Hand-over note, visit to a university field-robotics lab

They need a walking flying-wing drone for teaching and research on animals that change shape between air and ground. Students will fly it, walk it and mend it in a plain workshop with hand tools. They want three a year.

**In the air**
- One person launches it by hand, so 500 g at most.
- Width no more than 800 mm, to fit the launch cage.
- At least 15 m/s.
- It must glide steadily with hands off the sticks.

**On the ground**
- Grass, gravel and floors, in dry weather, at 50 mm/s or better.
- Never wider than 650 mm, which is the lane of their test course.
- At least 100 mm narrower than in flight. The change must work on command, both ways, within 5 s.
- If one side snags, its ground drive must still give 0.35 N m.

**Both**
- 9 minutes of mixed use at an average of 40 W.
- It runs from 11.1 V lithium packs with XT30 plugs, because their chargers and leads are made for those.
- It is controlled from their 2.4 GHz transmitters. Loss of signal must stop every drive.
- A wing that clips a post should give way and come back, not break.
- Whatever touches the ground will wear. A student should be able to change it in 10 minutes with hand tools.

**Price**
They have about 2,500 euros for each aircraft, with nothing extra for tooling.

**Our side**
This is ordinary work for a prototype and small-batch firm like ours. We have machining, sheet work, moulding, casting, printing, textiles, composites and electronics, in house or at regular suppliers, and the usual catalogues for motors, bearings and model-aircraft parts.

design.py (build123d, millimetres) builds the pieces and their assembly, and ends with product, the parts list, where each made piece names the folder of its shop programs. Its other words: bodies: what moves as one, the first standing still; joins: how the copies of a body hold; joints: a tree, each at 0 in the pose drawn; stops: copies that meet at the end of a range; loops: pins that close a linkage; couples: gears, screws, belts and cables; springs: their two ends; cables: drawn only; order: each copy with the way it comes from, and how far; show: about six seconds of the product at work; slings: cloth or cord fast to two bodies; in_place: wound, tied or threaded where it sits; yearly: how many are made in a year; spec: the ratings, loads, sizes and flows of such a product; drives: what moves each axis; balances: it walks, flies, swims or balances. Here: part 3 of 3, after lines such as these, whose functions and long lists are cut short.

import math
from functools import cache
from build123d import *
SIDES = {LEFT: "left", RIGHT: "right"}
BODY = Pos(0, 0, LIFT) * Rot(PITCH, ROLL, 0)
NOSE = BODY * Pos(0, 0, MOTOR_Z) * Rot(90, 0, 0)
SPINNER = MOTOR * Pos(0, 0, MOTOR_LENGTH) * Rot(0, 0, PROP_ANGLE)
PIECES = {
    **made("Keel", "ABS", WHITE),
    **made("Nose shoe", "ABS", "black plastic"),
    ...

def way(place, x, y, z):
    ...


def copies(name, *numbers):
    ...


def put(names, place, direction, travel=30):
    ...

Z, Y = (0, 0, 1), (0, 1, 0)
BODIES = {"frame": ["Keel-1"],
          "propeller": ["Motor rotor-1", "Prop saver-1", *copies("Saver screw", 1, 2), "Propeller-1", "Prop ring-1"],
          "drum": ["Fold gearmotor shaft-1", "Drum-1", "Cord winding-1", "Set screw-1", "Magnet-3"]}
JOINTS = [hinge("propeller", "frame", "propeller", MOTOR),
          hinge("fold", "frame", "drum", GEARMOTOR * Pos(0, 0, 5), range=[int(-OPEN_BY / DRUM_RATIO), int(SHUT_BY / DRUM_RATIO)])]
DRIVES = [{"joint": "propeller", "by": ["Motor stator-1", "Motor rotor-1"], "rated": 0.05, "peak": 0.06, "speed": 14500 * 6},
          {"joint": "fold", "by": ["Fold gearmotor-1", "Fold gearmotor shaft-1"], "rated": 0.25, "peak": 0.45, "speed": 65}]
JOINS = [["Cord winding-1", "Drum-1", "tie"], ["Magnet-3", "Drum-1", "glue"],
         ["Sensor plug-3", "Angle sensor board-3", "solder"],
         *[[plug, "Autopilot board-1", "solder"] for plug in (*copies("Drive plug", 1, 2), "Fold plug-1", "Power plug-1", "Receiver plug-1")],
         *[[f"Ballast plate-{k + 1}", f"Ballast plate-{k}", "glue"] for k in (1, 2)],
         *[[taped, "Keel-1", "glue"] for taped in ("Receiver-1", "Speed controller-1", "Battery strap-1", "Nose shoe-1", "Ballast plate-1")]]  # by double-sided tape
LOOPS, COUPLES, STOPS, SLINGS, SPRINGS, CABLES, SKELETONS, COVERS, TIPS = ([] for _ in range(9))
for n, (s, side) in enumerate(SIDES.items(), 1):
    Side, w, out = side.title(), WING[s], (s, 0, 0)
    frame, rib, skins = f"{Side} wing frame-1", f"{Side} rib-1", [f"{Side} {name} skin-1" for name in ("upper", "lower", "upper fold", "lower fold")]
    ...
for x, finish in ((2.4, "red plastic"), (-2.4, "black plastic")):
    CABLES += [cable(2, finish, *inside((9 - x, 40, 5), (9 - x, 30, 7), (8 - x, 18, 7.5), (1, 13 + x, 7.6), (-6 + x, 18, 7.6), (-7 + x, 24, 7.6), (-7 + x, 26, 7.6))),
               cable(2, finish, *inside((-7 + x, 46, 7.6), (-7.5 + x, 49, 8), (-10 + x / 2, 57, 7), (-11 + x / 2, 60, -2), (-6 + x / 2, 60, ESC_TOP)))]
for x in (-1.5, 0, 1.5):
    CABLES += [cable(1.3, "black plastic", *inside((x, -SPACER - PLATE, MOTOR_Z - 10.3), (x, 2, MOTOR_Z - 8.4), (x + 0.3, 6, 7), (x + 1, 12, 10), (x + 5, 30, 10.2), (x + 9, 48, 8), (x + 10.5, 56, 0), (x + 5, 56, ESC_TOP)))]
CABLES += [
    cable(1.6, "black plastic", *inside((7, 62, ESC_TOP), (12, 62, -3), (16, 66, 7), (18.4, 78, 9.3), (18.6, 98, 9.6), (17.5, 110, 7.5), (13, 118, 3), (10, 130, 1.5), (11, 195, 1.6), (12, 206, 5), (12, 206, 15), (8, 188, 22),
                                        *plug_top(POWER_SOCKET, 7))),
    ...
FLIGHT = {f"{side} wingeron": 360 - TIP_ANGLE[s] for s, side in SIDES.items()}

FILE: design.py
product = {
    "name": "Walking flying-wing drone", "yearly": 3, "pieces": PIECES, "bodies": BODIES, "joins": JOINS, "joints": JOINTS, "loops": LOOPS, "couples": COUPLES,
    "stops": STOPS, "slings": SLINGS, "springs": SPRINGS, "drives": DRIVES, "cables": CABLES, "balances": True,
    "order": [
        {"put": ["Keel-1"]},
        {"put": ["Speed controller-1"], "path": [way(BODY, 0, -33, 0), way(BODY, 0, 0, 40)]},
        put(copies("Nut", 1, 2, 3, 4), BODY, Y, 6),
        {"group": "fold sensor", "steps": [{"put": ["Angle sensor board-3"]}, put("Sensor plug-3", BODY, Y)]},
        {"group": "fold drive", "steps": [
            {"put": ["Fold gearmotor-1", "Fold gearmotor shaft-1"]}, put("Drum-1", BODY, Y), put("Set screw-1", BODY, Z), put("Magnet-3", BODY, Y), {"put": ["Cord winding-1"], "in_place": "wound"},
            put("Drum bracket-1", BODY, Y), put("@fold sensor", BODY, Y), put(copies("Tapping screw", 5, 6), BODY, Y)]},
        put("@fold drive", BODY, Z), put(copies("Tapping screw", 13, 14), BODY, (0, 0, -1)), put("Motor cap-1", BODY, Z), put(copies("Tapping screw", 11, 12), BODY, Z),
        *SKELETONS,
        {"group": "motor", "steps": [{"put": ["Motor stator-1", "Motor rotor-1"]}, put("Motor plate-1", BODY, Y), put(copies("Motor screw", 1, 2, 3, 4), BODY, Y)]},
        put(copies("Motor spacer", 1, 2, 3, 4), NOSE, Z), put("@motor", NOSE, Z), put(copies("Mount screw", 1, 2, 3, 4), NOSE, Z),
        {"group": "autopilot", "steps": [{"put": ["Autopilot board-1"]}, put([*copies("Drive plug", 1, 2), "Fold plug-1", "Power plug-1", "Receiver plug-1"], BODY, Z)]},
        put("@autopilot", BODY, Z), put(copies("Board screw", 1, 2, 3, 4), BODY, Z), put("Receiver-1", BODY, Z),
        *COVERS, *TIPS,
        put("Battery-1", BODY, Z, 55), put("Battery strap-1", BODY, Z, 35), put("Battery plug-1", BODY, Z),
        *[put(f"Ballast plate-{k}", NOSE, Z) for k in (1, 2, 3)], put("Nose shoe-1", BODY, (0, 0, -1)), put("Nose flap-1", BODY, Z),
        put("Prop saver-1", NOSE, Z), put("Saver screw-1", SPINNER, Y, 10), put("Saver screw-2", SPINNER, (0, -1, 0), 10), put("Propeller-1", NOSE, Z), {"put": ["Prop ring-1"], "in_place": "tied"}],  # the ring is stretched over the screws
    "show": [
        {"move": FLIGHT | {"fold": 0}, "seconds": 1.2, "steady": True},
        {"move": {k: v + 360 for k, v in FLIGHT.items()}, "seconds": 1.3, "steady": True},
        {"move": {"fold": JOINTS[1]["range"][0]}, "seconds": 2.6, "steady": True},
        {"move": {"propeller": 720, "left wingeron": FLIGHT["left wingeron"] + 380, "right wingeron": FLIGHT["right wingeron"] + 340}, "seconds": 0.8, "steady": True},
        {"move": {"propeller": 1440, "left wingeron": FLIGHT["left wingeron"] + 340, "right wingeron": FLIGHT["right wingeron"] + 380}, "seconds": 0.8, "steady": True}],
    "spec": {"grams": 483, "volts": 11.1, "watts": 40, "run_hours": 0.15, "use": "outdoor",
             "loads": [{"joint": f"{side} wingeron", "newton_metres": 0.35} for side in SIDES.values()]},
}
